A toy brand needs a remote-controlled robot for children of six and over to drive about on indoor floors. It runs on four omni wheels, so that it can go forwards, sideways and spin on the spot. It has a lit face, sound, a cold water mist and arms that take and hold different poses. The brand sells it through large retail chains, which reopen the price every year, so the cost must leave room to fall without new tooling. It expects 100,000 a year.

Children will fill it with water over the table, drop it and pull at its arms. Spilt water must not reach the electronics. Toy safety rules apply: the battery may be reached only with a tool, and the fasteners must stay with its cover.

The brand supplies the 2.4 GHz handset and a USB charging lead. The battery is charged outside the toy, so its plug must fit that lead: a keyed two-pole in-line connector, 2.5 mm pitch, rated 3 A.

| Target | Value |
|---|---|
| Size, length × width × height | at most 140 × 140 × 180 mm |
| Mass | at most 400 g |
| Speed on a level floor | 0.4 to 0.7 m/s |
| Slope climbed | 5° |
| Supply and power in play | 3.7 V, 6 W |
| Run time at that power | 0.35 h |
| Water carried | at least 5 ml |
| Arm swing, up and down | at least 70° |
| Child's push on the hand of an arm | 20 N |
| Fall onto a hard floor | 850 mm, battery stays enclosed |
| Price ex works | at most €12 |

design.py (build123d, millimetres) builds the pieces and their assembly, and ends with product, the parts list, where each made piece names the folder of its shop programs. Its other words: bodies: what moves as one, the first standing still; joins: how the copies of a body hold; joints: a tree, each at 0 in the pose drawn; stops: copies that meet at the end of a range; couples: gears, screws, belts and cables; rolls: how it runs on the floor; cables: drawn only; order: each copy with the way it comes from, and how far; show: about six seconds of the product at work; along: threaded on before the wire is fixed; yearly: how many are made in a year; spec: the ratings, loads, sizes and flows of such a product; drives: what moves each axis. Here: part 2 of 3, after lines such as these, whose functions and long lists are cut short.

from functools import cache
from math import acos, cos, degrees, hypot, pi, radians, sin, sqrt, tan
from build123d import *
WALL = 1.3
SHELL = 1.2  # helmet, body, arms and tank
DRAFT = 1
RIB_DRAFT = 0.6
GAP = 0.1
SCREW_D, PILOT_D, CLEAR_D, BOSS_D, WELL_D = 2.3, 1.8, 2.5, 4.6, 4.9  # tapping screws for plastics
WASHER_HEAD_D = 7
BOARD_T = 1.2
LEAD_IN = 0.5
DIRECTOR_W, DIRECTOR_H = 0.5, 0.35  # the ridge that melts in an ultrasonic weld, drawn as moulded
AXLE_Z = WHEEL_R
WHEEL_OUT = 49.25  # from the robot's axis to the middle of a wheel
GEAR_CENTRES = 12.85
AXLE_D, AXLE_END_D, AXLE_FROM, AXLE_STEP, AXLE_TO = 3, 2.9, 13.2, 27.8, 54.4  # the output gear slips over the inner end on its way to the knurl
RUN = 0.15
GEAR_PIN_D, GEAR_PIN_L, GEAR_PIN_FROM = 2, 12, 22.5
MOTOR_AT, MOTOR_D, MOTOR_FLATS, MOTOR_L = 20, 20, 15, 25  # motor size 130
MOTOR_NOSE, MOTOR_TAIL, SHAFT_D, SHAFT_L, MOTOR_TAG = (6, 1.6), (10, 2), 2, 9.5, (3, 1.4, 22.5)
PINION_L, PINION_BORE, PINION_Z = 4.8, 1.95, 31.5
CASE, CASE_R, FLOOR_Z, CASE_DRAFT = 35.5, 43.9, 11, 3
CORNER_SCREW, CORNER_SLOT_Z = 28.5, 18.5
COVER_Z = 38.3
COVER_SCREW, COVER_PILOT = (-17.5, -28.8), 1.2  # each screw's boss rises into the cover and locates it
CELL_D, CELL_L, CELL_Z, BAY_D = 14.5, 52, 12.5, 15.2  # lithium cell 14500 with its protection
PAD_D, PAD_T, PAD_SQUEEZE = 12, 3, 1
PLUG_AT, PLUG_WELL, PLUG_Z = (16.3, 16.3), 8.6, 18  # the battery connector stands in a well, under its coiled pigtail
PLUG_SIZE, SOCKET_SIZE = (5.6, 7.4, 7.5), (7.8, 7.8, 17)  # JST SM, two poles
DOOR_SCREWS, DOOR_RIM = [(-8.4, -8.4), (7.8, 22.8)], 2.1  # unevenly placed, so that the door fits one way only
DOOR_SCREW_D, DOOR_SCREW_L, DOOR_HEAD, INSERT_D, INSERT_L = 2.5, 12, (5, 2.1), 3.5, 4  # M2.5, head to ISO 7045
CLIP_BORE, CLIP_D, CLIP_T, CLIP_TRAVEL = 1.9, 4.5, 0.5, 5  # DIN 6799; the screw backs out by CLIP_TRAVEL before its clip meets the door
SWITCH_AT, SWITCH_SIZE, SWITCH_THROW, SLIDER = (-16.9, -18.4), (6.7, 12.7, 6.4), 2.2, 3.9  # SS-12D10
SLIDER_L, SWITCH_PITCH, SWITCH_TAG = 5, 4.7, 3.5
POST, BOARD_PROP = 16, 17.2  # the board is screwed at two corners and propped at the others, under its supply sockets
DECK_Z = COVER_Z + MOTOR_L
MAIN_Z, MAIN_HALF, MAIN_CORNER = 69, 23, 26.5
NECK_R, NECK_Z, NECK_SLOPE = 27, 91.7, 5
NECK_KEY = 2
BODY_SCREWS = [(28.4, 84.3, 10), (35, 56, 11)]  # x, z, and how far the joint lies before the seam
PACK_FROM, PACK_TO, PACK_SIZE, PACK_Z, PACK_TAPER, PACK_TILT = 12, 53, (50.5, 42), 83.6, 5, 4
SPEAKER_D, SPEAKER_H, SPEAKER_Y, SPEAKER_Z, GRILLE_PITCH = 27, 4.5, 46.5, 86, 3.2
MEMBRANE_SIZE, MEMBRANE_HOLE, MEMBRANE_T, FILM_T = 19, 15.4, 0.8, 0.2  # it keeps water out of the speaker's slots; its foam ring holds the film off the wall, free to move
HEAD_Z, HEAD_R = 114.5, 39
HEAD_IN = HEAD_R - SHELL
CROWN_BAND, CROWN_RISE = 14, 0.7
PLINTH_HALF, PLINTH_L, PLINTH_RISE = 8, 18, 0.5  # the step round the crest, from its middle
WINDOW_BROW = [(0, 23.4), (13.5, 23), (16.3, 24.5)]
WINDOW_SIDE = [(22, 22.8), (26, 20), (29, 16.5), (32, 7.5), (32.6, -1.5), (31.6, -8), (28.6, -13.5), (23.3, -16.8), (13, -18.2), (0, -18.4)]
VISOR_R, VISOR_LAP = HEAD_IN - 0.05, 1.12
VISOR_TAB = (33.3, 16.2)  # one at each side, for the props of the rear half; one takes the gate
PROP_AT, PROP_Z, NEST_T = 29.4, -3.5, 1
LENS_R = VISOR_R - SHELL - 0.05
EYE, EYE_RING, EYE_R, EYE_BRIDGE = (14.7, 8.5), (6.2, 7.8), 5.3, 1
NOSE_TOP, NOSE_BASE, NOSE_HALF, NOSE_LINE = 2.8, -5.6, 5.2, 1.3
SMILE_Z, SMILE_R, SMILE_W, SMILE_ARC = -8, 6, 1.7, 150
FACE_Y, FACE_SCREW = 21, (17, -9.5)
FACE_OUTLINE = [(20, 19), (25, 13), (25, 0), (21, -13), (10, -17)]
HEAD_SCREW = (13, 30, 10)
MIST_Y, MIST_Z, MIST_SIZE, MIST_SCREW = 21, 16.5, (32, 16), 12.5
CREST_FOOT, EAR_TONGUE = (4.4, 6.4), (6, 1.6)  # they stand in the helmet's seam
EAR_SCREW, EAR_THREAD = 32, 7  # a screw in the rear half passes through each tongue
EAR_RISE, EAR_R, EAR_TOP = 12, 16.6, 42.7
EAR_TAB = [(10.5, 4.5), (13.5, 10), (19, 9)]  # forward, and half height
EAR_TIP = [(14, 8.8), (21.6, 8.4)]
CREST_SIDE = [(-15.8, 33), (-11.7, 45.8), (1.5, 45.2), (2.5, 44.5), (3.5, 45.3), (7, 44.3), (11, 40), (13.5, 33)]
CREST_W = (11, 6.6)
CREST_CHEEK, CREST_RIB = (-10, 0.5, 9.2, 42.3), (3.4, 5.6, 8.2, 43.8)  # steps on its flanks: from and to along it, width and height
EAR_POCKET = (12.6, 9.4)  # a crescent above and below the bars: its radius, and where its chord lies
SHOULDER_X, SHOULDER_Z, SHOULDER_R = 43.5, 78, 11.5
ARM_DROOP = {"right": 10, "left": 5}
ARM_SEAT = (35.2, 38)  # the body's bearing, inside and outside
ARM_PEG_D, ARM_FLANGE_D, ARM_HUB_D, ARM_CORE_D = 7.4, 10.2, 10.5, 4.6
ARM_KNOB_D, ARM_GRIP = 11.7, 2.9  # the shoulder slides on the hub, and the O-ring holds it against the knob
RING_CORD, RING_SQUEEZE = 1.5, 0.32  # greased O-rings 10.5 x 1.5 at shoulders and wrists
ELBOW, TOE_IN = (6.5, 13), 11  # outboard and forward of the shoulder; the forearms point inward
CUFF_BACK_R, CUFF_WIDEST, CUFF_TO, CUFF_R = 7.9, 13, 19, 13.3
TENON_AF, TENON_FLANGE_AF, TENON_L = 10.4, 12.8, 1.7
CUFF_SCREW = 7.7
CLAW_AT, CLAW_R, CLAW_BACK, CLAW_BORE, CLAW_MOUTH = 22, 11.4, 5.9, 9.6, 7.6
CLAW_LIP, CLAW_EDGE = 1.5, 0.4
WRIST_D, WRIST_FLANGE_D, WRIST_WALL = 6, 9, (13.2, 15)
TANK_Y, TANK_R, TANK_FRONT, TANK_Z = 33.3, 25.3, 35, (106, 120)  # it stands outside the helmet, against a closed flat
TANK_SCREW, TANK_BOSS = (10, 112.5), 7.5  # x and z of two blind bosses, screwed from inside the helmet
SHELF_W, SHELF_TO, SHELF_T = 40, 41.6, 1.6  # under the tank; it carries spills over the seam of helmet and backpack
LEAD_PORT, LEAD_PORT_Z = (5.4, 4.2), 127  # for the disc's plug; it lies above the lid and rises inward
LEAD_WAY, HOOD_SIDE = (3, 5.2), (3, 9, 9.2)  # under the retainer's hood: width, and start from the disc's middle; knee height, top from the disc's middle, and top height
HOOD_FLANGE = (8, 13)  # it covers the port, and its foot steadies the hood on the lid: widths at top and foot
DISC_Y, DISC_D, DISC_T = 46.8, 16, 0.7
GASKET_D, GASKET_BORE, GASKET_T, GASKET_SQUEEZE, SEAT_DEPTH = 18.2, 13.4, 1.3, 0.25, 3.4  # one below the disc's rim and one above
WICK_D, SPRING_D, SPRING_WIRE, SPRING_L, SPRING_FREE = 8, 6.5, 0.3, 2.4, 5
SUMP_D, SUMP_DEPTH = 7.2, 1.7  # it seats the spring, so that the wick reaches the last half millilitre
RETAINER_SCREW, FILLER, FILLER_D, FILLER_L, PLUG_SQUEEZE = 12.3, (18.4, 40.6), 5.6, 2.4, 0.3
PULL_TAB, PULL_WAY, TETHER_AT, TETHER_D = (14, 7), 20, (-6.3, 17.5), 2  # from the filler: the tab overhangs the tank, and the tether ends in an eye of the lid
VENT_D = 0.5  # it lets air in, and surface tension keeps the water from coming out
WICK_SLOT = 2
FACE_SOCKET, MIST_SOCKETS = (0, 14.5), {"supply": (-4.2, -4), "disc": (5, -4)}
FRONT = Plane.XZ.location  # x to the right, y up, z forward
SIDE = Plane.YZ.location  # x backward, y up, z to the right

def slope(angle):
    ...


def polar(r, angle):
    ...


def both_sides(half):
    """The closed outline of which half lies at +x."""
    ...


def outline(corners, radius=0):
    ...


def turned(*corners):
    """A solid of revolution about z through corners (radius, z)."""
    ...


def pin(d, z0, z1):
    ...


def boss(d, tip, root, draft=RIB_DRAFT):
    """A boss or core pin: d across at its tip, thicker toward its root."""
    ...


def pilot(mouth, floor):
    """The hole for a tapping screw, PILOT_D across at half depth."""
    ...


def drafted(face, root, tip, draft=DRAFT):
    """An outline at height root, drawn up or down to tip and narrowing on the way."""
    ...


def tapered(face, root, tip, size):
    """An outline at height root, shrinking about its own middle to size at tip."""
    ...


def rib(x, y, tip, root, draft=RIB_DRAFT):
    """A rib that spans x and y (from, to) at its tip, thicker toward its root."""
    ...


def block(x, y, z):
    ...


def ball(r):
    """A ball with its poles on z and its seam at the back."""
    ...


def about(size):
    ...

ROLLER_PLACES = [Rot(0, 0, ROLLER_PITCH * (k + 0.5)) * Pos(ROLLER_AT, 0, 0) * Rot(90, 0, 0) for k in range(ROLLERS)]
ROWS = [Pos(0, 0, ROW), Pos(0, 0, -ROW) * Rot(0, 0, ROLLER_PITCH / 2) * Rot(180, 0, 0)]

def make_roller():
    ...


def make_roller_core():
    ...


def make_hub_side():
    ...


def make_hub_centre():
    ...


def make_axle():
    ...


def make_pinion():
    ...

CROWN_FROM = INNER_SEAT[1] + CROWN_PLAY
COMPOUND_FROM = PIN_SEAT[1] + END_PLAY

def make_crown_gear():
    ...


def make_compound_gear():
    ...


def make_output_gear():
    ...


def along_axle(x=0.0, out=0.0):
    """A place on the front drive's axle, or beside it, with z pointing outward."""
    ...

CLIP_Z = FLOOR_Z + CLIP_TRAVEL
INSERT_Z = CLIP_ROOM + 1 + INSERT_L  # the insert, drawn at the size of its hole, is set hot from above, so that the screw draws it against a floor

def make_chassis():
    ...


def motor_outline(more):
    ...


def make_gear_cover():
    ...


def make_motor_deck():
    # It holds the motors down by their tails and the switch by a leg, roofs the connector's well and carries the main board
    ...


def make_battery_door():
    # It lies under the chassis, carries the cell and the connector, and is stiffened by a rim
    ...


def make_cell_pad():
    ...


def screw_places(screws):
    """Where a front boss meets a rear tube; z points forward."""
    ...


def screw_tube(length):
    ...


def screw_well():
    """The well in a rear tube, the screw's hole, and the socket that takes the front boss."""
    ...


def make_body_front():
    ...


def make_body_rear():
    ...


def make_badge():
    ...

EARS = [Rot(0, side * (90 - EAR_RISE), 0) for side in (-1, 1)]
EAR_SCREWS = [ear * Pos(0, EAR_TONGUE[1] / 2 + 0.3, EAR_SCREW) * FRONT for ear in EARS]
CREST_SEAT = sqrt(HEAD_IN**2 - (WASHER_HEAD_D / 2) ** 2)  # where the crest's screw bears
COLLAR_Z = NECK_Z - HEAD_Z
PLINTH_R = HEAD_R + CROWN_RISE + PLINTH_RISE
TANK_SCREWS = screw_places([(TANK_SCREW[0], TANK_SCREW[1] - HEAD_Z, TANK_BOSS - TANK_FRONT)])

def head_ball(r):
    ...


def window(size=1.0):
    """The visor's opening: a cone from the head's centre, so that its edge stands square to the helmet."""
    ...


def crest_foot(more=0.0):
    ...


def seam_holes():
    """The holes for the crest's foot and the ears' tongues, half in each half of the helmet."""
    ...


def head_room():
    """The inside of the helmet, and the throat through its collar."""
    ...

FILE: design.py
def helmet_half(side, inside):
    """The front (-1) or rear (1) half of the helmet, with its raised band, the crest's plinth and the collar that the body traps."""
    rise, band = slope(NECK_SLOPE), HEAD_R + CROWN_RISE
    on = lambda r, x: (x, sqrt(r * r - x * x))
    with BuildPart() as crown:
        with BuildSketch(Plane.XZ.rotated((85, 0, 0))):
            with BuildLine():
                ThreePointArc(on(band, -CROWN_BAND), (0, band), on(band, CROWN_BAND))
                Polyline(on(band, CROWN_BAND), on(HEAD_R - 0.5, CROWN_BAND + 2), (CROWN_BAND, 20), (-CROWN_BAND, 20), on(HEAD_R - 0.5, -CROWN_BAND - 2), on(band, -CROWN_BAND))
            make_face()
        revolve(axis=Axis((0, 0, 0), (-1, 0, 0)), revolution_arc=175)
    with BuildPart() as plinth:
        add(head_ball(PLINTH_R))
        add(drafted(outline(both_sides([(PLINTH_HALF - 1.5, PLINTH_L), (PLINTH_HALF, 0), (PLINTH_HALF - 1.5, -PLINTH_L)]), 3), 32, 42, 0), mode=Mode.INTERSECT)
    with BuildPart() as room:
        add(head_room())
        add(inside, mode=Mode.SUBTRACT)
    with BuildPart() as half:
        add(head_ball(HEAD_R))
        add(crown.part)
        add(plinth.part)
        add(turned((0, COLLAR_Z + GAP - NECK_R * rise), (50, COLLAR_Z + GAP + (50 - NECK_R) * rise), (50, 50), (0, 50)), mode=Mode.INTERSECT)
        add(turned((0, COLLAR_Z + 1), (NECK_R, COLLAR_Z + 1), (NECK_R, COLLAR_Z - 1.5), (NECK_R + 1.5, COLLAR_Z - 1.5 - 1.5 * rise), (NECK_R + 1.5, COLLAR_Z - 2.8), (0, COLLAR_Z - 2.8 - (NECK_R + 1.5) * rise)))
        add(block((-50, 50), sorted((0, 50 * side)), (-50, 50)), mode=Mode.INTERSECT)
        add(room.part, mode=Mode.SUBTRACT)
        add(seam_holes(), mode=Mode.SUBTRACT)
    return half.part


def visor_nest():
    """Ribs that stand against the visor's edge at brow, chin and both sides, and widen backward to lead it in."""
    ribs = []
    for (x, z), turn in ((WINDOW_BROW[0], 90), (WINDOW_SIDE[4], 0), (WINDOW_SIDE[-2], -90)):
        edge = Vector(x * VISOR_LAP, z * VISOR_LAP, sqrt(HEAD_IN**2 - x * x - z * z)).normalized() * VISOR_R
        side_view = outline([(GAP, 1), (GAP + 0.03, -2.6), (GAP + LEAD_IN, -3.8), (6, -3.8), (6, 1)])
        fin = Pos(*edge) * Rot(0, 0, turn) * FRONT * drafted(side_view, *about(NEST_T), 0)
        ribs += [FRONT * fin, (FRONT * fin).mirror(Plane.YZ)] if x else [FRONT * fin]
    return ribs


def make_helmet_front():
    places = screw_places([HEAD_SCREW])
    with BuildPart() as front:
        add(helmet_half(-1, [*(p * boss(BOSS_D, 0, 16) for p in places), *visor_nest()]))
        add(window(), mode=Mode.SUBTRACT)
        with Locations(*places):
            add(pilot(0, 7.2), mode=Mode.SUBTRACT)
        add(FRONT * rib(about(NECK_KEY + 0.2), (COLLAR_Z - 4, COLLAR_Z - 1.3), NECK_R + 0.05, 31), mode=Mode.SUBTRACT)
    return front.part


def tank_flat(inset=0.0):
    """What the back of the helmet loses to the flat for the tank; its foot falls outward."""
    return FRONT * rib((-40, 40), (TANK_Z[0] - HEAD_Z - GAP - inset, 30), inset + GAP - TANK_FRONT, -44, 2)


def lead_port(more=0.0):
    return FRONT * Pos(0, LEAD_PORT_Z - HEAD_Z) * rib(*(about(size + 2 * more) for size in LEAD_PORT), 4.5 - TANK_FRONT, -TANK_FRONT - 1, 5)


def tank_sockets(more=0.0):
    return [place * boss(BOSS_D + 0.2 + 2 * more, more, -TANK_BOSS - 1, 1.5) for place in TANK_SCREWS]


def visor_props():
    """Two T-shaped props reach into the front half and back the visor's tabs."""
    tip, web, flange = VISOR_TAB[1] - 0.05, (PROP_Z - SHELL / 2, PROP_Z + SHELL / 2), (PROP_Z - 2.2, PROP_Z + 2.2)
    spans = lambda side: (((side * PROP_AT, side * (PROP_AT + SHELL)), flange), ((side * (PROP_AT + 0.5), side * VISOR_TAB[0]), web))
    return [FRONT * rib(x, z, tip, -26) & head_ball(HEAD_R - 0.5) for side in (1, -1) for x, z in spans(side)]


def make_helmet_rear():
    places = screw_places([HEAD_SCREW])
    posts = [FRONT * Pos(side * MIST_SCREW, MIST_Z, -MIST_Y) for side in (1, -1)]
    with BuildPart() as lip:  # it enters the front half
        add(FRONT * turned((HEAD_IN - 1.05, 1.5), (HEAD_IN - 0.3, 1.5), (HEAD_IN - 0.1, 0), (HEAD_IN + 0.4, 0), (HEAD_IN - 1, -11), (HEAD_IN - 1.2, -11)))
        add(FRONT * rib((-50, 50), (-50, COLLAR_Z + 6), -12, 2, DRAFT), mode=Mode.SUBTRACT)
        for place, width in ((Pos(), 2 * HEAD_SCREW[0] + 9), *((ear, WELL_D + 8) for ear in EARS)):
            add(place * FRONT * rib(about(width), (30, 42), -12, 2, DRAFT), mode=Mode.SUBTRACT)
    with BuildPart() as shelf:
        top = TANK_Z[0] - HEAD_Z
        add(FRONT * rib(about(SHELF_W), (top - SHELF_T, top), -SHELF_TO, -28))
        add(head_ball(HEAD_R - 0.5), mode=Mode.SUBTRACT)
    inside = [*(p * screw_tube(40) for p in places), *(p * boss(BOSS_D, 0, -16) for p in posts), *(p * boss(WELL_D + 2.2, 1.4 - EAR_THREAD, -28) for p in EAR_SCREWS),
              tank_flat(SHELL), lead_port(SHELL), *tank_sockets(SHELL)]
    with BuildPart() as rear:
        add(helmet_half(1, inside))
        add([lip.part, shelf.part, *visor_props()])
        with Locations(*places):
            add(screw_tube(HEAD_SCREW[2] + 1))
            add(screw_well(), mode=Mode.SUBTRACT)
        with Locations(*posts):
            add(pilot(0, -9.5), mode=Mode.SUBTRACT)
        with Locations(*EAR_SCREWS):
            add(boss(BOSS_D, 0, 1 - EAR_THREAD))
            add(pilot(0, -EAR_THREAD), mode=Mode.SUBTRACT)
            add(boss(WELL_D, -EAR_THREAD, -30), mode=Mode.SUBTRACT)
        add([tank_flat(), lead_port(), *tank_sockets()], mode=Mode.SUBTRACT)
        with Locations(*TANK_SCREWS):
            add(pin(CLEAR_D, 0, SHELL), mode=Mode.SUBTRACT)
    return rear.part


def features(inset):
    """Eyes, nose and smile, seen from the front."""
    height = NOSE_TOP - NOSE_BASE
    incircle = height * NOSE_HALF / (NOSE_HALF + hypot(NOSE_HALF, height))
    nose = lambda less: [(x * (1 - less / incircle), NOSE_BASE + incircle + z * (1 - less / incircle)) for x, z in ((-NOSE_HALF, -incircle), (NOSE_HALF, -incircle), (0, height - incircle))]
    with BuildSketch() as face:
        with Locations(EYE, (-EYE[0], EYE[1])):
            Circle(EYE_RING[1] - inset)
            Circle(EYE_RING[0] + inset, mode=Mode.SUBTRACT)
            Rectangle(17, EYE_BRIDGE + 2 * inset, mode=Mode.SUBTRACT)
            Circle(EYE_R - inset)
        Polygon(*nose(inset), align=None)
        Polygon(*nose(NOSE_LINE - inset), align=None, mode=Mode.SUBTRACT)
        with Locations((0, NOSE_BASE + NOSE_LINE + 0.45)):  # two bridges carry the middle of the nose
            Rectangle(2 * NOSE_HALF, 0.6 + 2 * inset, mode=Mode.SUBTRACT)
        SlotArc(Edge.make_circle(SMILE_R, Plane((0, SMILE_Z)), 270 - SMILE_ARC / 2, 270 + SMILE_ARC / 2), SMILE_W - 2 * inset)
    return [FRONT * Solid.extrude(Pos(0, 0, 20) * f, (0, 0, 22)) for f in face.faces()]


FACE_SCREWS = [FRONT * Pos(side * FACE_SCREW[0], FACE_SCREW[1], FACE_Y + SHELL) for side in (1, -1)]


def make_visor():
    with BuildPart() as room:
        add(head_ball(VISOR_R - SHELL))
        with Locations(*FACE_SCREWS):
            add(boss(BOSS_D, 0, 14), mode=Mode.SUBTRACT)
    with BuildPart() as visor:
        add(head_ball(VISOR_R))
        add(window(VISOR_LAP), mode=Mode.INTERSECT)
        add(room.part, mode=Mode.SUBTRACT)
        for side in (1, -1):
            add(FRONT * rib((side * (PROP_AT + 0.5), side * VISOR_TAB[0]), (PROP_Z - 1, PROP_Z + 1), VISOR_TAB[1], 24) & head_ball(VISOR_R - 0.1))
        add(features(0), mode=Mode.SUBTRACT)
        with Locations(*FACE_SCREWS):
            add(pilot(0, 7.2), mode=Mode.SUBTRACT)
    return visor.part


def make_face_lens():
    with BuildPart() as lights:
        add(features(GAP))
        add(head_ball(VISOR_R), mode=Mode.INTERSECT)
    with BuildPart() as rings:  # two grooves round each pupil
        with Locations(*(FRONT * Pos(side * EYE[0], EYE[1]) for side in (1, -1))):
            for r in (1.6, 3.4):
                add(pin(2 * r + 1.2, 20, 42) - pin(2 * r, 20, 42))
        add(head_ball(VISOR_R - 0.4), mode=Mode.SUBTRACT)
    with BuildPart() as lens:
        add(head_ball(LENS_R))
        add(FRONT * drafted(outline(both_sides(FACE_OUTLINE), 3), 18, 40), mode=Mode.INTERSECT)
        add(lights.part)
        add([head_ball(LENS_R - 1.1), *rings.solids()], mode=Mode.SUBTRACT)
        with Locations(*FACE_SCREWS):
            add(pin(BOSS_D + 0.5, 0, 14), mode=Mode.SUBTRACT)
    return lens.part


def light_cells():
    """The cells of the baffle, narrowing toward the board: upper and lower half of each eye, nose, mouth."""
    with BuildSketch() as cells:
        with Locations(EYE, (-EYE[0], EYE[1])):
            Circle(EYE_RING[1] + 0.1)
            Rectangle(17, 0.9, mode=Mode.SUBTRACT)
        for low, high, half in ((NOSE_BASE - 0.5, NOSE_TOP + 0.3, 5.4), (SMILE_Z - SMILE_R - 1.2, NOSE_BASE - 1.4, 7.4)):
            with Locations((0, (low + high) / 2)):
                RectangleRounded(2 * half, high - low, 1.5)
    return cells.faces()


def make_baffle():
    # It keeps the light of each group of LEDs to its own feature
    with BuildPart() as baffle:
        add(FRONT * drafted(outline(both_sides(FACE_OUTLINE), 3), FACE_Y, FACE_Y + SHELL, 0))
        with Locations(*(FRONT * Pos(side * EYE[0], EYE[1]) for side in (1, -1))):
            add(boss(2 * EYE_RING[1] + 2, 36, FACE_Y + 0.5))
        add(FRONT * rib(about(12.6), (NOSE_BASE - 1, NOSE_TOP + 1.2), 36, FACE_Y + 0.5))
        add(FRONT * rib(about(17), (NOSE_TOP - 0.6, NOSE_TOP + 1.2), 36, FACE_Y + 0.5))
        add(FRONT * rib(about(16.6), (SMILE_Z - SMILE_R - 2.1, NOSE_BASE - 0.5), 36, FACE_Y + 0.5))
        add([FRONT * drafted(cell, 36, FACE_Y - 0.5, RIB_DRAFT) for cell in light_cells()], mode=Mode.SUBTRACT)
        add(head_ball(LENS_R - 1.15), mode=Mode.INTERSECT)
        add(FRONT * Pos(*FACE_SOCKET) * block(about(8.4), about(2.4), (FACE_Y, FACE_Y + SHELL)), mode=Mode.SUBTRACT)  # for the socket's legs
        with Locations(*FACE_SCREWS):
            add(pin(CLEAR_D, -2, 0.1), mode=Mode.SUBTRACT)
    return baffle.part


def ear_dome(less):
    r, top = EAR_R - less, EAR_TOP - less
    with BuildPart() as dome:
        with BuildSketch(Plane.XZ) as profile:
            with BuildLine():
                Polyline((0, top), (0, 32), (r + 0.8, 32), (r - 1.5, top - 2.6))
                TangentArc((0, top), (r - 1.5, top - 2.6), tangent=(1, 0))
            make_face()
            fillet(profile.vertices().sort_by(Axis.X)[-2], 2.4 - less)
        revolve()
    return dome.part


def ear_tab(corners, r):
    """A step of the tab that reaches from the ear to the visor, following the helmet."""
    return tapered(outline(both_sides([(half, -ahead) for ahead, half in corners]), 1.6), 29, 44, 0.93) & Rot(90, 0, 0) * ball(r)


def make_ear():
    with BuildPart() as relief:
        with BuildSketch(Plane.XY.offset(36)) as marks:
            Circle(EAR_POCKET[0])
            Rectangle(2 * EAR_POCKET[1], 2 * EAR_R, mode=Mode.SUBTRACT)
            fillet(marks.vertices().filter_by(lambda v: abs(v.Y) > 1), 1.1)
            with Locations((-2.4, -5), (2.4, -5)):
                SlotOverall(13, 1.3, rotation=90)
            with Locations((0, 4)):
                SlotOverall(8, 1.3)
        extrude(amount=10)
        add(ear_dome(0.5), mode=Mode.SUBTRACT)
    with BuildPart() as ear:
        add(ear_dome(0))
        add(ear_tab(EAR_TAB, HEAD_R + 3.5))
        add(ear_tab(EAR_TIP, HEAD_R + 1.7))
        add(Rot(90, 0, 0) * ball(HEAD_R + 0.05), mode=Mode.SUBTRACT)
        add(ear_dome(1.5), mode=Mode.SUBTRACT)
        add(rib(*(about(size) for size in EAR_TONGUE), EAR_SCREW - 3, EAR_TOP - 1.3))
        add(Pos(0, 0, EAR_SCREW) * FRONT * pin(CLEAR_D, -2, 2), mode=Mode.SUBTRACT)
        add(relief.part, mode=Mode.SUBTRACT)
    return ear.part


def make_crest():
    low, high = CREST_SIDE[0][1], CREST_SIDE[1][1]
    with BuildPart() as crest:
        add(SIDE * drafted(outline(CREST_SIDE, 0.8), -6, 6, 0))
        add(FRONT * drafted(outline(both_sides([(CREST_W[1] / 2, high), (CREST_W[0] / 2, low)]), 1), -20, 20, 0), mode=Mode.INTERSECT)
        for start, end, width, top in (CREST_CHEEK, CREST_RIB):
            add(rib(about(width), (start, end), top, low, 7))
        add(head_ball(PLINTH_R), mode=Mode.SUBTRACT)
        add(rib(about(4.7), (-10.4, -4.2), high - 1.8, low, 8), mode=Mode.SUBTRACT)
        add(rib(about(4.4), (4.4, 6.4), high - 3, low, 8), mode=Mode.SUBTRACT)
        add(Solid.make_loft([Pos(0, 0, z) * crest_foot(more).outer_wire() for z, more in ((HEAD_IN, 0), (PLINTH_R + 0.3, 0.04))]))
        add(pilot(HEAD_IN, high - 2.3), mode=Mode.SUBTRACT)
    return crest.part


# Arms: x runs outward along the pivot, and the arm points to -y
SEAT_IN, SEAT_OUT = (x - SHOULDER_X for x in ARM_SEAT)
FLANGE_IN = SEAT_IN - 1.7
RING_SEAT = SEAT_OUT + RING_CORD - RING_SQUEEZE
KNOB_FROM = RING_SEAT + ARM_GRIP
WRIST_RING = (RING_CORD - RING_SQUEEZE) / 2 + 0.07
FOREARM = Pos(ELBOW[0], -ELBOW[1]) * Rot(0, 0, -TOE_IN)
UPPER_ARM = [(7, 0, 4.9), (6.9, 6, 5.8), (*ELBOW, 7.6)]  # outboard, forward, radius


def hexagon(across, z0, z1):
    return drafted(outline([polar(across / sqrt(3), 60 * k) for k in range(6)]), z0, z1, 0)


def pivot_core():
    return SIDE * boss(ARM_CORE_D - 0.4, SHOULDER_R - 1.2, FLANGE_IN - 1)


def arm_core():
    return Pos(ELBOW[0] - 0.3, 0) * FRONT * boss(6, 4, ELBOW[1] + 6, 3)


def make_arm_link():
    peg, flange, hub, knob, end = ARM_PEG_D / 2, ARM_FLANGE_D / 2, ARM_HUB_D / 2, ARM_KNOB_D / 2, SHOULDER_R + 1.2
    places = [Pos(x, -ahead) for x, ahead, _ in UPPER_ARM[:-1]] + [FOREARM * Pos(0, GAP)]
    with BuildPart() as link:
        add(SIDE * turned((0, FLANGE_IN), (flange - 0.3, FLANGE_IN), (flange, FLANGE_IN + 0.3), (flange, SEAT_IN - 0.1), (peg, SEAT_IN - 0.05), (peg, SEAT_OUT + 0.2),
                          (hub - 0.3, SEAT_OUT + 0.3), (hub, SEAT_OUT + 0.6), (hub, KNOB_FROM), (knob, KNOB_FROM + 0.02),
                          (knob, end - 1.4), (knob - 1.4, end - 0.2), (2.2, end), (1.6, end + 0.3), (0, end + 0.45)))
        add(Solid.make_loft([place * FRONT * Rot(0, 0, 180) * Wire.make_circle(r) for place, (_, _, r) in zip(places, UPPER_ARM)]))
        with Locations(FOREARM * FRONT):
            add(turned((4, -GAP + 0.01), (9, -GAP - 0.3), (9, 1), (4, 1)), mode=Mode.SUBTRACT)
            add(hexagon(TENON_AF, -1, TENON_L + 1))
            add(hexagon(TENON_FLANGE_AF, 0, 5) & turned((0, TENON_L - 0.3), (8, TENON_L + 0.2), (8, TENON_L + 1.3), (0, TENON_L + 1.8)))
        for cut in (pivot_core(), arm_core()):
            add(cut, mode=Mode.SUBTRACT)
    return link.part


def shoulder_slot():
    """The way for the upper arm, which comes in along the pivot."""
    wires = []
    for x, ahead, r in (*UPPER_ARM[:-1], (ELBOW[0], ELBOW[1] - 2.8, CUFF_BACK_R - 0.2), (*ELBOW, CUFF_BACK_R + 1.7)):
        r += 0.25
        point = lambda dx, z: (x + dx, -ahead, z)
        sides = Wire.make_polygon([point(0, -r), point(9, -r - 0.3), point(9, r + 0.3), point(0, r)], close=False)
        wires.append(Wire([Edge.make_three_point_arc(point(0, r), point(-r, 0), point(0, -r)), *sides.edges()]))
    return Solid.make_loft(wires)


def shoulder_hollow():
    rim = SEAT_OUT + 0.3
    return SIDE * turned((0, rim - 1), (9.1, rim - 1), (8.95, 3.5), (7.9, 5), (7.3, 5), (7.15, RING_SEAT), (0, RING_SEAT))


def shoulder_relief():
    """The bore for the knob, beyond the seat on the hub."""
    return SIDE * boss(ARM_KNOB_D + RUN, KNOB_FROM, SHOULDER_R)


def make_shoulder():
    with BuildPart() as shoulder:
        add(SIDE * Rot(0, 0, 90) * ball(SHOULDER_R))
        add(block((SEAT_OUT + 0.3, 20), (-20, 20), (-20, 20)), mode=Mode.INTERSECT)
        add(shoulder_hollow(), mode=Mode.SUBTRACT)
        add(SIDE * pin(ARM_HUB_D + RUN, RING_SEAT, KNOB_FROM), mode=Mode.SUBTRACT)
        add(shoulder_relief(), mode=Mode.SUBTRACT)
        add(shoulder_slot(), mode=Mode.SUBTRACT)
    return shoulder.part


def cuff_half():
    """The upper half of a cuff, with its seats for the link's tenon and the claw's stem."""
    back, (wall_in, wall_out), mouth, eye = TENON_L - GAP, WRIST_WALL, CLAW_R + 0.15, (WRIST_D + RUN) / 2
    lean = lambda r: r * slope(DRAFT)
    with BuildPart() as cuff:
        with BuildSketch(Plane.XY):
            with BuildLine():
                Spline((CUFF_BACK_R, -lean(CUFF_BACK_R)), (CUFF_R - 1.4, -6), (CUFF_R, -CUFF_WIDEST), (CUFF_R - 0.6, 0.4 - CUFF_TO))
                Polyline((CUFF_R - 0.6, 0.4 - CUFF_TO), (CUFF_R - 1.1, -CUFF_TO), (mouth, 0.1 - CUFF_TO), (mouth - 0.1, -wall_out - lean(mouth)), (eye, -wall_out), (eye, -wall_in), (CUFF_R - SHELL, lean(mouth) - wall_in))
                ThreePointArc((CUFF_R - SHELL, lean(mouth) - wall_in), (CUFF_R - 2.4, -6.7), (8, -back - lean(4)))
                Polyline((8, -back - lean(4)), (4, -back), (4, -lean(4)), (CUFF_BACK_R, -lean(CUFF_BACK_R)))
            make_face()
        revolve(axis=Axis((0, 0, 0), (0, -1, 0)), revolution_arc=180)
        add(FRONT * hexagon(TENON_AF + GAP, -1, back + 1), mode=Mode.SUBTRACT)
    return cuff.part


def cuff_barrel():
    """A barrel within the cuff's wall, where its boss ends."""
    return FRONT * turned((0, 3), (CUFF_R - 3.6, 3), (CUFF_R - 2, 6), (CUFF_R - 1, 9), (CUFF_R - 0.6, 12.5), (0, 12.5))


def make_cuff_upper():
    with BuildPart() as cuff:
        add(cuff_half())
        add(Pos(0, -CUFF_SCREW) * boss(BOSS_D, -0.8, CUFF_R) & cuff_barrel())
        add(Pos(0, -CUFF_SCREW) * pilot(-1, 9.5), mode=Mode.SUBTRACT)
    return cuff.part


CUFF_JOINT = Pos(0, -CUFF_SCREW, -0.8)


def make_cuff_lower():
    with BuildPart() as cuff:
        add(cuff_half().mirror(Plane.XY))
        add(CUFF_JOINT * screw_tube(CUFF_R) & cuff_barrel())
        add(CUFF_JOINT * screw_well(), mode=Mode.SUBTRACT)
    return cuff.part


def claw_cores():
    """The cores that hollow the stem and both fingers from behind, inside the cuff."""
    with BuildSketch() as finger:
        Circle(CLAW_R - 2.7)
        with Locations((CLAW_BORE / 2 + 1.5, 0)):
            Rectangle(10, 9, align=(Align.MIN, Align.CENTER), mode=Mode.INTERSECT)
        fillet(finger.vertices(), 0.4)
    root = WRIST_WALL[0] - CLAW_AT - 3
    return [FRONT * boss(2.8, -CLAW_BACK + 0.5, root, 2), *(FRONT * Rot(0, 0, way) * tapered(finger.face(), root, 3.8, 0.87) for way in (0, 180))]


def make_claw():
    stem, flange, hub, back = WRIST_D / 2, WRIST_FLANGE_D / 2, ARM_HUB_D / 2, -CLAW_BACK
    behind, before = (face - CLAW_AT for face in WRIST_WALL)
    with BuildSketch() as jaws:
        with Locations((0, -2.2)):
            SlotCenterToCenter(2, CLAW_BORE + 0.5, rotation=90)
        with Locations((0, -10)):
            Rectangle(CLAW_MOUTH + 0.5, 12)
        fillet(jaws.vertices().group_by(Axis.Y)[1], CLAW_LIP)
    with BuildPart() as claw:
        add(FRONT * Rot(0, 0, 90) * ball(CLAW_R))
        add(FRONT * turned((0, back - 0.05), (14, back + 0.45), (14, 14), (0, 14)), mode=Mode.INTERSECT)
        for end in (12, -12):
            add(drafted(jaws.face(), end, 0, 1.2), mode=Mode.SUBTRACT)
        fillet([edge for edge in claw.faces().filter_by(GeomType.SPHERE).edges() if edge.center().Y < CLAW_BACK - 1.5 and abs(edge.center().X) < CLAW_BORE / 2 + 0.5], CLAW_EDGE)
        add(FRONT * turned((0, back + 1), (hub, back + 1), (hub, before + 0.3), (stem, before + 0.2), (stem, behind - 0.02), (flange, behind - 0.07), (flange, behind - 1.3), (0, behind - 1.45)))
        add(claw_cores(), mode=Mode.SUBTRACT)
    return claw.part


# Tank and atomiser, about the middle of the disc, with the lid's top at z = 0
TANK_H = TANK_Z[1] - TANK_Z[0]
DISC_Z = GASKET_T - GASKET_SQUEEZE - SEAT_DEPTH
FILLER_AT = Pos(FILLER[0], FILLER[1] - DISC_Y)
SUMP_Z = SHELL - TANK_H - SUMP_DEPTH
WICK_L = DISC_Z - SUMP_Z - SPRING_L
TANK_BOSSES = [Pos(0, -DISC_Y, HEAD_Z - TANK_Z[1]) * place for place in TANK_SCREWS]


def tank_plan(inset=0.0):
    with BuildSketch() as plan:
        with Locations((0, TANK_Y - DISC_Y)):
            Circle(TANK_R - inset)
        with Locations((0, TANK_FRONT - DISC_Y + inset)):
            Rectangle(80, 40, align=(Align.CENTER, Align.MIN), mode=Mode.INTERSECT)
        fillet(plan.vertices(), 4.5 - inset)
    return plan.face()


def make_tank():
    crest, flank = -SHELL + DIRECTOR_H, 30
    with BuildPart() as director:  # all round the middle of the rim
        add(drafted(tank_plan((SHELL - DIRECTOR_W) / 2), -SHELL, crest, flank))
        add(drafted(tank_plan((SHELL + DIRECTOR_W) / 2 - DIRECTOR_H * slope(flank)), crest, -SHELL, flank), mode=Mode.SUBTRACT)
    with BuildPart() as tank:
        for inset, mode in ((0, Mode.ADD), (SHELL, Mode.SUBTRACT)):
            cup = drafted(tank_plan(inset), -SHELL, inset - TANK_H, 2)
            add(cup.fillet(2.4 - inset, cup.faces().sort_by(Axis.Z)[0].edges()), mode=mode)
        add(boss(SUMP_D + 2 * SHELL, SUMP_Z - SHELL, -TANK_H))
        add(boss(SUMP_D, SUMP_Z, SHELL - TANK_H, 5), mode=Mode.SUBTRACT)
        with Locations(*TANK_BOSSES):
            add(turned((0, 0), (BOSS_D / 2 - 0.4, 0), (BOSS_D / 2, -0.4), (BOSS_D / 2 + 0.1, -TANK_BOSS - 0.6), (0, -TANK_BOSS - 0.6)))
            add(pilot(0, 0.2 - TANK_BOSS), mode=Mode.SUBTRACT)
        add(director.part)
    return tank.part


def lid_wells():
    """The gasket's seat with the wick's tube below it, and the filler."""
    seat, tube, foot = GASKET_D / 2 + 0.1, WICK_D / 2 + 0.15, SHELL + 1 - TANK_H
    return [turned((0, 0), (seat + 0.15, 0), (seat, -SEAT_DEPTH), (tube + 0.15, -SEAT_DEPTH), (tube, foot), (0, foot)),
            FILLER_AT * turned((0, 0), (FILLER_D / 2 + 0.4, 0), (FILLER_D / 2, -0.5), (FILLER_D / 2, -FILLER_L), (0, -FILLER_L))]


def make_tank_lid():
    with BuildPart() as lid:
        add(drafted(tank_plan(), -SHELL, 0, 10))
        add(drafted(tank_plan(SHELL + 0.05), -SHELL, -SHELL - 1.2, 8))
        add(drafted(tank_plan(SHELL + 1.3), -SHELL - 1.2, -SHELL, 8), mode=Mode.SUBTRACT)
        add(boss(GASKET_D + 2.4, -SEAT_DEPTH - SHELL, -SHELL))
        add(boss(WICK_D + 2.4, SHELL + 1 - TANK_H, -SEAT_DEPTH))
        add(FILLER_AT * boss(FILLER_D + 2.4, -FILLER_L, -SHELL))
        with PolarLocations(RETAINER_SCREW, 2):
            add(boss(BOSS_D, -6.8, -SHELL))
            add(pilot(0, -5.6), mode=Mode.SUBTRACT)
        add(lid_wells(), mode=Mode.SUBTRACT)
        add(rib(about(WICK_SLOT), about(WICK_D + 4), -SEAT_DEPTH - SHELL - 0.5, -TANK_H), mode=Mode.SUBTRACT)  # water reaches the wick at every level
        add(Pos(-FILLER[0], FILLER[1] - DISC_Y) * pin(VENT_D, -SHELL, 0), mode=Mode.SUBTRACT)
        with Locations(FILLER_AT * Pos(*TETHER_AT)):
            add(boss(TETHER_D + 3.8, 0, -SHELL, 10))
            add(pin(TETHER_D - 0.08, -SHELL, 0), mode=Mode.SUBTRACT)
    return lid.part


def make_gasket():
    with BuildPart() as gasket:
        with BuildSketch(Plane.XZ):
            Polygon((GASKET_BORE / 2 + 0.2, -GASKET_T), (GASKET_D / 2 - 0.3, -GASKET_T), (GASKET_D / 2, 0), (GASKET_D / 2, DISC_T / 2), (DISC_D / 2, DISC_T / 2), (DISC_D / 2, 0),
                    (GASKET_BORE / 2, 0), align=None)
        revolve()
    return gasket.part


HOOD_FRONT = TANK_FRONT + 3 * GAP - DISC_Y


def lead_hood(more, front, root):
    """The way of the disc's leads up to the helmet's port, grown by more; its back leans away from the plume."""
    (width, start), (knee, back, top) = LEAD_WAY, HOOD_SIDE
    side = outline([(more - start, root), (more - start - knee * slope(2), knee + more / 2), (more / 2 - back, top + more), (front - 1, top + more), (front - 1, root)])
    return SIDE * drafted(side, *about(12), 0) & rib(about(width + 2 * more), (front, 0), top + more, root)

def lead_room():
    return lead_hood(0, HOOD_FRONT - 2, -1)


def make_retainer():
    ring = DISC_Z + DISC_T + GASKET_T - GASKET_SQUEEZE  # it presses on the upper gasket, and nowhere on the disc
    top, (narrow, wide) = HOOD_SIDE[2] + SHELL, HOOD_FLANGE
    with BuildPart() as flange:
        add(rib(about(wide), (HOOD_FRONT, HOOD_FRONT + SHELL), top, 0))
        add(FRONT * drafted(outline(both_sides([(narrow / 2, top), (wide / 2, 0)]), 1), 0, 20, 0), mode=Mode.INTERSECT)
    with BuildPart() as retainer:
        with BuildSketch():
            Circle(GASKET_D / 2 + 1.2)
            SlotCenterToCenter(2 * RETAINER_SCREW, 6.4)
            RectangleRounded(wide + 1, 2 * GAP - HOOD_FRONT, 1, align=(Align.CENTER, Align.MAX))
        extrude(amount=WALL)
        add([lead_hood(SHELL, HOOD_FRONT, 0), flange.part])
        add(turned((GASKET_BORE / 2, 0), (GASKET_BORE / 2 + 0.1, ring), (GASKET_D / 2 - 0.2, ring), (GASKET_D / 2 + 0.1, 0)))
        add(boss(7.4, WALL + 1.5, WALL, 15))
        add(rib(about(LEAD_WAY[0] + SHELL), (-LEAD_WAY[1], 0), WALL + 1.5, WALL))  # it ties the hood to the nozzle
        add(boss(4.6, 0, WALL + 1.5, 8), mode=Mode.SUBTRACT)
        add(lead_room(), mode=Mode.SUBTRACT)
        with PolarLocations(RETAINER_SCREW, 2):
            add(pin(CLEAR_D, 0, WALL), mode=Mode.SUBTRACT)
    return retainer.part


def make_filler_plug():
    r, barb, stem, (length, width) = FILLER_D / 2 + PLUG_SQUEEZE, -FILLER_L - 0.4, TETHER_D / 2, PULL_TAB
    with BuildPart() as plug:
        with BuildSketch(Plane.XZ):
            Polygon((1.3, barb - 1.4), (r - 0.7, barb - 1.4), (r + 0.25, barb), (r, -FILLER_L), (r, 0), (4.2, 0), (4.2, 1), (3.8, 1.4), (0, 1.4), (0, -0.2), (1.2, -0.2), align=None)
        revolve()
        with Locations(Rot(0, 0, PULL_WAY)):
            add(drafted(outline([(2, -2.6), (length, -width / 2), (length, width / 2), (2, 2.6)], 1.5), 0, 1.4, 3))
            add(rib((length - 2.4, length - 1.2), about(width - 2.6), 2.4, 1.4, 8))
        with BuildSketch():
            SlotArc(Edge.make_three_point_arc((0.6, 3.4), (-0.6, 10.6), TETHER_AT), 2.4)
            with Locations(TETHER_AT):
                Circle(TETHER_D)
        extrude(amount=1)
        add(Pos(*TETHER_AT) * turned((0, 0), (stem, 0), (stem, -SHELL - GAP), (stem + 0.45, -SHELL - 0.3), (stem - 0.4, -SHELL - 2.2), (0, -SHELL - 2.2)))
    return plug.part


# Circuit boards, bare
MAIN_CUT = round(MAIN_CORNER * sqrt(2) - MAIN_HALF, 1)
MAIN_OUTLINE = both_sides([(MAIN_CUT, MAIN_HALF), (MAIN_HALF, MAIN_CUT), (MAIN_HALF, -MAIN_CUT), (MAIN_CUT, -MAIN_HALF)])
MAIN_HOLES = [(POST, -POST), (-POST, POST)]
FACE_HOLES = [FACE_SCREW, (-FACE_SCREW[0], FACE_SCREW[1])]
MIST_OUTLINE = both_sides([(MIST_SIZE[0] / 2, MIST_SIZE[1] / 2), (MIST_SIZE[0] / 2, -MIST_SIZE[1] / 2)])
MIST_HOLES = [(MIST_SCREW, 0), (-MIST_SCREW, 0)]


def board(corners, holes):
    with BuildPart() as bare:
        with BuildSketch():
            add(outline(corners))
            with Locations(*holes):
                Circle(CLEAR_D / 2, mode=Mode.SUBTRACT)
        extrude(amount=BOARD_T)
    return bare.part


def make_main_board():
    return board(MAIN_OUTLINE, MAIN_HOLES)


def make_face_board():
    return board(both_sides(FACE_OUTLINE), FACE_HOLES)


def make_mist_board():
    return board(MIST_OUTLINE, MIST_HOLES)


# Bought parts
def make_round(d, length, hole=0.0, edge=0.0):
    with BuildPart() as part:
        with BuildSketch():
            Circle(d / 2)
            if hole:
                Circle(hole / 2, mode=Mode.SUBTRACT)
        extrude(amount=length)
        if edge:
            chamfer(part.edges().filter_by(GeomType.CIRCLE), edge)
    return part.part


def make_screw(length):
    with BuildPart() as screw:
        with BuildSketch(Plane.XZ):
            Polygon((0, -length), (0.25, -length), (SCREW_D / 2, 1.84 - length), (SCREW_D / 2, 0), (2.2, 0), (2.2, 1.1), (1.45, 1.9), (0, 1.9), align=None)
        revolve()
        with PolarLocations(0, 2, angular_range=180):
            add(block(about(2.2), about(0.5), (0.9, 2)), mode=Mode.SUBTRACT)
    return screw.part


def make_door_screw():
    r, (head_d, head_h), groove = DOOR_SCREW_D / 2, DOOR_HEAD, WALL + CLIP_TRAVEL
    with BuildPart() as screw:
        with BuildSketch(Plane.XZ):
            Polygon((0, -DOOR_SCREW_L), (r - 0.3, -DOOR_SCREW_L), (r, 0.3 - DOOR_SCREW_L), (r, 0), (head_d / 2, 0), (head_d / 2, 0.9), (1.45, head_h), (0, head_h), align=None)
        revolve()
        add(make_round(head_d, CLIP_T + 0.05, CLIP_BORE).moved(Pos(0, 0, -groove - CLIP_T - 0.05)), mode=Mode.SUBTRACT)
        with PolarLocations(0, 2, angular_range=180):
            add(block(about(2.6), about(0.5), (0.9, head_h)), mode=Mode.SUBTRACT)
    return screw.part


def make_door_clip():
    with BuildPart() as clip:
        with BuildSketch():
            Circle(CLIP_D / 2)
            Circle(CLIP_BORE / 2, mode=Mode.SUBTRACT)
            Rectangle(CLIP_D, 0.85 * CLIP_BORE, align=(Align.MIN, Align.CENTER), mode=Mode.SUBTRACT)
        extrude(amount=CLIP_T)
    return clip.part


def make_door_insert():
    with BuildPart() as insert:
        add(pin(INSERT_D, -INSERT_L, 0))
        add(pin(DOOR_SCREW_D, -INSERT_L, 0), mode=Mode.SUBTRACT)
    return insert.part


def make_crest_screw():
    with BuildPart() as screw:
        with BuildSketch(Plane.XZ):
            Polygon((0, 0), (WASHER_HEAD_D / 2, 0), (WASHER_HEAD_D / 2, 0.5), (0, 0.5), align=None)
        revolve()
        add(make_screw(5))
    return screw.part


def make_motor():
    tag_x, tag_out, tag_z = MOTOR_TAG
    with BuildPart() as motor:
        extrude(motor_outline(0), MOTOR_L, dir=(0, 0, 1))
        add(pin(MOTOR_NOSE[0], -MOTOR_NOSE[1], 0))
        add(pin(MOTOR_TAIL[0], MOTOR_L, MOTOR_L + MOTOR_TAIL[1]))
        with Locations((tag_x, -MOTOR_FLATS / 2), (-tag_x, -MOTOR_FLATS / 2)):
            add(block(about(1.6), (-tag_out, 0), (tag_z - 0.4, tag_z)))
        add(pin(SHAFT_D + 0.05, -MOTOR_NOSE[1], MOTOR_L + 1), mode=Mode.SUBTRACT)
        add(pin(13.2, 3, 19), mode=Mode.SUBTRACT)
    return motor.part


def make_motor_rotor():
    with BuildPart() as rotor:
        add(turned((0, -SHAFT_L), (0.8, -SHAFT_L), (SHAFT_D / 2, 0.3 - SHAFT_L), (SHAFT_D / 2, MOTOR_L + 0.9), (0, MOTOR_L + 0.9)))
        add(pin(12.6, 3.1, 18.9))
    return rotor.part


def make_switch():
    width, length, height = SWITCH_SIZE
    with BuildPart() as switch:
        add(block(about(width), about(length), (0, height)))
        add(block(about(SLIDER + 1.1), about(SLIDER + 2 + SWITCH_THROW), (0.5, 2.6)), mode=Mode.SUBTRACT)
        add(block(about(SLIDER + 0.1), about(SLIDER + SWITCH_THROW + 0.2), (0, 0.5)), mode=Mode.SUBTRACT)
        with GridLocations(0, SWITCH_PITCH, 1, 3):
            add(block(about(1.2), about(0.8), (height, height + SWITCH_TAG)))
    return switch.part


def make_switch_slider():
    with BuildPart() as slider:
        add(block(about(SLIDER + 1), about(SLIDER + 2), (0.55, 2.55)))
        add(block(about(SLIDER), about(SLIDER), (-SLIDER_L, 0.55)))
    return slider.part


def make_battery_connector():
    # The socket, and below it the plug that comes off with the cell, drawn as one
    with BuildPart() as connector:
        add(block(about(PLUG_SIZE[0]), about(PLUG_SIZE[1]), (0, PLUG_SIZE[2])))
        add(block(about(SOCKET_SIZE[0]), about(SOCKET_SIZE[1]), (PLUG_SIZE[2], PLUG_SIZE[2] + SOCKET_SIZE[2])))
    return connector.part


def make_speaker():
    with BuildPart() as speaker:
        with BuildSketch(Plane.XZ):
            Polygon((0, 0.8), (SPEAKER_D / 2 - 1.5, 0.3), (SPEAKER_D / 2 - 1.5, 0), (SPEAKER_D / 2, 0), (SPEAKER_D / 2, 2.4), (7.5, 2.8), (7.5, SPEAKER_H), (0, SPEAKER_H), align=None)
        revolve()
    return speaker.part


def make_speaker_membrane():
    with BuildPart() as membrane:
        with BuildSketch():
            RectangleRounded(MEMBRANE_SIZE, MEMBRANE_SIZE, 4)
        extrude(amount=MEMBRANE_T)
        with BuildSketch(Plane.XY.offset(FILM_T)):
            RectangleRounded(MEMBRANE_HOLE, MEMBRANE_HOLE, 2.5)
        extrude(amount=MEMBRANE_T, mode=Mode.SUBTRACT)
    return membrane.part


def make_friction_ring():
    with BuildPart() as ring:
        Torus((ARM_HUB_D + RING_CORD) / 2, RING_CORD / 2)
    return ring.part


# Places
WHEELS = {"front": (0, 5), "left": (90, 22), "rear": (180, 30), "right": (270, 45)}  # which way the axle points, and how far the wheel is turned on it
DRIVES = [Rot(0, 0, way) for way, _ in WHEELS.values()]
HUBS = [drive * along_axle(0, WHEEL_OUT) * Rot(0, 0, turn) for drive, (_, turn) in zip(DRIVES, WHEELS.values())]
HUB_SIDES = [hub * row for hub in HUBS for row in ROWS]
ROLLER_SPOTS = [side * place for side in HUB_SIDES for place in ROLLER_PLACES]
MOTORS = [drive * Pos(0, -MOTOR_AT, COVER_Z) for drive in DRIVES]
HEAD = Pos(0, 0, HEAD_Z)
ARMS = {name: Pos(side * SHOULDER_X, 0, SHOULDER_Z) * Rot(ARM_DROOP[name], 0, 0) for name, side in (("right", -1), ("left", 1))}
LINKS = [ARMS["right"] * Rot(0, 180, 0), ARMS["left"]]
CUFFS = [LINKS[0] * FOREARM * Rot(0, 180, 0), LINKS[1] * FOREARM]
LID = Pos(0, DISC_Y, TANK_Z[1])
PACK_WALL = Pos(0, PACK_FROM, PACK_Z) * Rot(PACK_TILT - 90, 0, 0) * Pos(0, 0, PACK_TO - PACK_FROM - SHELL)  # the inside of the backpack's back; z points outward
SWITCH = Pos(*SWITCH_AT, FLOOR_Z + WALL)
FACE_BOARD = HEAD * FRONT * Pos(0, 0, FACE_Y - BOARD_T)
MIST_BOARD = HEAD * FRONT * Pos(0, MIST_Z, -MIST_Y)
FLIP = Rot(180, 0, 0)

if __name__ == "__main__":
    roller, hub_side, hub_centre, axle = make_roller(), make_hub_side(), make_hub_centre(), make_axle()
    pinion, crown, compound, output = make_pinion(), make_crown_gear(), make_compound_gear(), make_output_gear()
    roller_core, gear_pin = make_roller_core(), make_round(GEAR_PIN_D, GEAR_PIN_L, edge=0.2)
    motor, rotor, ear, friction_ring = make_motor(), make_motor_rotor(), make_ear(), make_friction_ring()
    link, shoulder, cuff_upper, cuff_lower, claw = make_arm_link(), make_shoulder(), make_cuff_upper(), make_cuff_lower(), make_claw()
    short, screw, long, gasket = make_screw(6), make_screw(8), make_screw(12), make_gasket()
    door_screw, door_clip, door_insert = make_door_screw(), make_door_clip(), make_door_insert()
    assembly = Compound(children=[
        Pos() * make_chassis(),  # Chassis-1
        Pos() * make_gear_cover(),  # Gear cover-1
        Pos(0, 0, DECK_Z) * make_motor_deck(),  # Motor deck-1
        Pos(0, 0, MAIN_Z) * make_main_board(),  # Main board-1
        Pos(0, 0, FLOOR_Z) * make_battery_door(),  # Battery door-1
        Pos(0, 0, CELL_Z) * make_round(CELL_D, CELL_L, edge=0.5),  # Cell-1
        Pos(0, 0, CELL_Z + CELL_L - PAD_SQUEEZE) * make_cell_pad(),  # Cell pad-1
        Pos(*PLUG_AT, PLUG_Z) * make_battery_connector(),  # Battery connector-1
        SWITCH * make_switch(),  # Switch-1
        SWITCH * Pos(0, -SWITCH_THROW / 2) * make_switch_slider(),  # Switch slider-1
        *[place * motor for place in MOTORS],  # Motor
        *[place * rotor for place in MOTORS],  # Motor rotor
        *[drive * Pos(0, -MOTOR_AT, PINION_Z) * Rot(0, 0, -90) * pinion for drive in DRIVES],  # Pinion
        *[drive * along_axle(0, CROWN_FROM) * crown for drive in DRIVES],  # Crown gear
        *[drive * along_axle(GEAR_CENTRES, COMPOUND_FROM) * compound for drive in DRIVES],  # Compound gear
        *[drive * along_axle(GEAR_CENTRES, GEAR_PIN_FROM) * gear_pin for drive in DRIVES],  # Gear pin
        *[drive * along_axle(0, AXLE_STEP) * output for drive in DRIVES],  # Output gear
        *[drive * along_axle(0, AXLE_FROM) * axle for drive in DRIVES],  # Axle
        *[place * hub_centre for place in HUBS],  # Hub centre
        *[place * hub_side for place in HUB_SIDES],  # Hub side
        *[place * roller for place in ROLLER_SPOTS],  # Roller
        *[place * roller_core for place in ROLLER_SPOTS],  # Roller core
        Pos() * make_body_front(),  # Body front-1
        Pos() * make_body_rear(),  # Body rear-1
        Pos() * make_badge(),  # Badge-1
        Pos(0, SPEAKER_Y, SPEAKER_Z) * FRONT * make_speaker(),  # Speaker-1
        PACK_WALL * Pos(0, 0, -MEMBRANE_T) * make_speaker_membrane(),  # Speaker membrane-1
        HEAD * make_helmet_front(),  # Helmet front-1
        HEAD * make_helmet_rear(),  # Helmet rear-1
        HEAD * make_visor(),  # Visor-1
        HEAD * make_face_lens(),  # Face lens-1
        HEAD * make_baffle(),  # Baffle-1
        FACE_BOARD * make_face_board(),  # Face board-1
        MIST_BOARD * make_mist_board(),  # Mist board-1
        HEAD * make_crest(),  # Crest-1
        *[HEAD * place * ear for place in EARS],  # Ear
        *[place * link for place in LINKS],  # Arm link
        *[place * shoulder for place in LINKS],  # Shoulder
        *[place * Pos((SEAT_OUT + RING_SEAT) / 2, 0) * SIDE * friction_ring for place in LINKS],  # Friction ring
        *[place * Pos(0, -WRIST_WALL[1] - WRIST_RING) * FRONT * friction_ring for place in CUFFS],  # Friction ring
        *[place * cuff_upper for place in CUFFS],  # Cuff upper
        *[place * cuff_lower for place in CUFFS],  # Cuff lower
        *[place * Pos(0, -CLAW_AT) * claw for place in CUFFS],  # Claw
        LID * make_tank(),  # Tank-1
        LID * make_tank_lid(),  # Tank lid-1
        LID * Pos(0, 0, SUMP_Z) * make_round(SPRING_D, SPRING_L, SPRING_D - 2 * SPRING_WIRE),  # Wick spring-1
        LID * Pos(0, 0, DISC_Z - WICK_L) * make_round(WICK_D, WICK_L),  # Wick-1
        LID * Pos(0, 0, DISC_Z) * gasket,  # Gasket-1
        LID * Pos(0, 0, DISC_Z + DISC_T) * FLIP * gasket,  # Gasket-2
        LID * Pos(0, 0, DISC_Z) * make_round(DISC_D, DISC_T),  # Atomiser disc-1
        LID * make_retainer(),  # Retainer-1
        LID * FILLER_AT * make_filler_plug(),  # Filler plug-1
        *[drive * Pos(*COVER_SCREW, AXLE_Z + COVER_PILOT + 1.5) * screw for drive in DRIVES],  # Cover screw
        *[Pos(x, y, MAIN_Z + BOARD_T) * long for x, y in MAIN_HOLES],  # Deck screw
        *[drive * Pos(CORNER_SCREW, CORNER_SCREW, AXLE_Z - 1.7) * FLIP * long for drive in DRIVES],  # Corner screw
        *[Pos(x, y, FLOOR_Z - WALL) * FLIP * door_screw for x, y in DOOR_SCREWS],  # Door screw
        *[Pos(x, y, CLIP_Z) * door_clip for x, y in DOOR_SCREWS],  # Door clip
        *[Pos(x, y, INSERT_Z) * door_insert for x, y in DOOR_SCREWS],  # Door insert
        *[place * Pos(0, 0, -1.5) * FLIP * screw for place in screw_places(BODY_SCREWS)],  # Body screw
        *[HEAD * place * Pos(0, 0, -1.5) * FLIP * screw for place in screw_places([HEAD_SCREW])],  # Helmet screw
        *[HEAD * place * Pos(0, 0, -EAR_THREAD) * FLIP * long for place in EAR_SCREWS],  # Ear screw
        *[FACE_BOARD * Pos(x, y) * FLIP * screw for x, y in FACE_HOLES],  # Face screw
        *[MIST_BOARD * Pos(x, y, BOARD_T) * short for x, y in MIST_HOLES],  # Mist board screw
        HEAD * Pos(0, 0, CREST_SEAT) * FLIP * make_crest_screw(),  # Crest screw-1
        *[place * CUFF_JOINT * Pos(0, 0, -1.5) * FLIP * screw for place in CUFFS],  # Cuff screw
        *[HEAD * place * Pos(0, 0, SHELL) * screw for place in TANK_SCREWS],  # Tank screw
        *[LID * Pos(side * RETAINER_SCREW, 0, WALL) * short for side in (1, -1)],  # Retainer screw
    ])

# The product
RED, WHITE, SLATE = "#d8102c plastic", "#f2efea plastic", "#35516a plastic"
DOWN, UP, BACK, FORTH = [0, 0, -1], [0, 0, 1], [0, 1, 0], [0, -1, 0]


def at(place, *point):
    return [round(v, 3) for v in (place * Pos(*point or (0, 0, 0))).position]


def way(place, *vector):
    return [round(v, 5) for v in (place * Pos(*vector or UP)).position - place.position]


def copies(name, first, count=1):
    return [f"{name}-{first + k}" for k in range(count)]


def moulded(folder, finish, material="ABS"):
    return {"folder": folder, "material": material, "finish": finish}


def bought(name, finish, material, grams, **more):
    return {"bought": name, "finish": finish, "material": material, "grams": grams, **more}


def tapping(start, end):
    return [{"male": True, "d": SCREW_D, "pitch": -1, "from": [0, 0, -start], "to": [0, 0, -end]}]


MOTOR_NAME, SWITCH_NAME = "brushed DC motor size 130, 3.7 V 1 W, 11500 rpm, stall 0.75 A, knurled shaft, with 100 nF across it", "slide switch SS-12D10, 3 A, with detent"
pieces = {
    "Chassis": moulded("chassis", SLATE),
    "Gear cover": moulded("gear_cover", WHITE),
    "Motor deck": moulded("motor_deck", SLATE),
    "Battery door": moulded("battery_door", SLATE),
    "Cell pad": {"folder": "cell_pad", "material": "foam", "finish": "black foam"},
    "Pinion": moulded("pinion", WHITE, "acetal (POM)"),
    "Crown gear": moulded("crown_gear", WHITE, "PA6"),
    "Compound gear": moulded("compound_gear", WHITE, "acetal (POM)"),
    "Output gear": moulded("output_gear", WHITE, "PA6"),
    "Axle": {"folder": "axle", "material": "bolt steel 23MnB4", "finish": "nickel"},
    "Hub centre": moulded("hub_centre", RED),
    "Hub side": moulded("hub_side", RED),
    "Roller": moulded("roller", "#38383a plastic", "TPE"),
    "Roller core": moulded("roller_core", "#48484a plastic", "PP"),
    "Body front": moulded("body_front", RED),
    "Body rear": moulded("body_rear", RED),
    "Badge": moulded("badge", WHITE),
    "Helmet front": moulded("helmet_front", RED),
    "Helmet rear": moulded("helmet_rear", RED),
    "Visor": moulded("visor", "#47677f plastic"),
    "Face lens": moulded("face_lens", "#dde4ec translucent plastic", "PC"),
    "Baffle": moulded("baffle", "black plastic"),
    "Crest": moulded("crest", WHITE),
    "Ear": moulded("ear", SLATE),
    "Arm link": moulded("arm_link", SLATE),
    "Shoulder": moulded("shoulder", WHITE),
    "Cuff upper": moulded("cuff_upper", WHITE),
    "Cuff lower": moulded("cuff_lower", WHITE),
    "Claw": moulded("claw", SLATE),
    "Tank": moulded("tank", WHITE),
    "Tank lid": moulded("tank_lid", WHITE),
    "Retainer": moulded("retainer", WHITE),
    "Gasket": moulded("gasket", "white rubber", "silicone"),
    "Filler plug": moulded("filler_plug", "white rubber", "silicone"),
    "Wick spring": {"folder": "wick_spring", "material": "stainless steel 304", "finish": "stainless steel"},
    "Main board": {"folder": "main_board", "material": "FR4", "finish": "green plastic"},
    "Face board": {"folder": "face_board", "material": "FR4", "finish": "green plastic"},
    "Mist board": {"folder": "mist_board", "material": "FR4", "finish": "green plastic"},
    "Motor": bought(MOTOR_NAME, "zinc steel", "steel", 9.5),
    "Motor rotor": bought(MOTOR_NAME, "steel", "steel", 4.5),
    "Switch": bought(SWITCH_NAME, "zinc steel", "steel", 1.1),
    "Switch slider": bought(SWITCH_NAME, "black plastic", "PA6", 0.15),
    "Cell": bought("lithium-ion cell 14500, 3.7 V 800 mAh, 4 C, at least 2.33 Wh at 6 W, with plug lead and a protection board that holds its thermistor", "blue plastic", "steel", 20),
    "Battery connector": bought("keyed two-pole in-line battery plug and socket with latch, JST SM, 2.5 mm pitch, 3 A", "black plastic", "PA6", 0.9),
    "Speaker": bought("speaker 27 mm, 8 ohm 0.5 W", "black plastic", "ABS", 4),
    "Speaker membrane": bought(f"waterproof acoustic membrane {MEMBRANE_SIZE} x {MEMBRANE_SIZE} mm, on an adhesive foam ring", "black foam", "foam", 0.05),
    "Atomiser disc": bought("piezo mesh atomiser disc 16 mm, 110 kHz 1.5 W, with lacquered electrode and plug lead", "stainless steel", "stainless steel 304", 0.6),
    "Wick": bought("fibre wick 8 mm", "white felt", "felt", 0.1),
    "Friction ring": {"bought": f"ORING {ARM_HUB_D}x{RING_CORD}"},
    "Gear pin": {"bought": f"ISO2338 {GEAR_PIN_D}x{GEAR_PIN_L}"},
    "Door screw": bought(f"captive pan-head screw M{DOOR_SCREW_D} x {DOOR_SCREW_L}, grooved for its clip", "zinc steel", "steel", 0.7,
                         threads=[{"male": True, "d": DOOR_SCREW_D, "pitch": 0.45, "from": [0, 0, -WALL - CLIP_TRAVEL - CLIP_T - 0.05], "to": [0, 0, -DOOR_SCREW_L]}]),
    "Door clip": {"bought": f"DIN6799 {CLIP_BORE}"},
    "Door insert": {"bought": f"INSERT M{DOOR_SCREW_D}x{INSERT_L}"},
    "Crest screw": bought("washer-head tapping screw 2.3 x 5", "zinc steel", "steel", 0.4, threads=tapping(0, 5)),
    **{name: {"bought": f"TAPPING {SCREW_D}x6"} for name in ("Mist board screw", "Retainer screw")},
    **{name: {"bought": f"TAPPING {SCREW_D}x8"} for name in ("Cover screw", "Body screw", "Helmet screw", "Face screw", "Cuff screw", "Tank screw")},
    **{name: {"bought": f"TAPPING {SCREW_D}x12"} for name in ("Deck screw", "Corner screw", "Ear screw")},
}

bodies, joints, couples, drives, stops = {"frame": ["Chassis-1"]}, [], [], [], []
joins = [["Cell pad-1", "Gear cover-1", "glue"], ["Badge-1", "Body front-1", "glue"], ["Speaker-1", "Body rear-1", "glue"], ["Speaker membrane-1", "Body rear-1", "glue"],
         ["Visor-1", "Helmet front-1", "glue"], ["Tank lid-1", "Tank-1", "weld"], *([insert, "Chassis-1", "press"] for insert in copies("Door insert", 1, 2)),
         ["Filler plug-1", "Tank lid-1", "press"]]  # the welds are ultrasonic; the plug has a barb and is pulled by hand for filling
trains, motor_steps, arm_steps = [], [], []


def hinge(name, on, place, axis, members, **more):
    bodies[name] = members
    joints.append({"name": name, "type": "hinge", "on": on, "moves": name, "at": at(place), "axis": axis, **more})
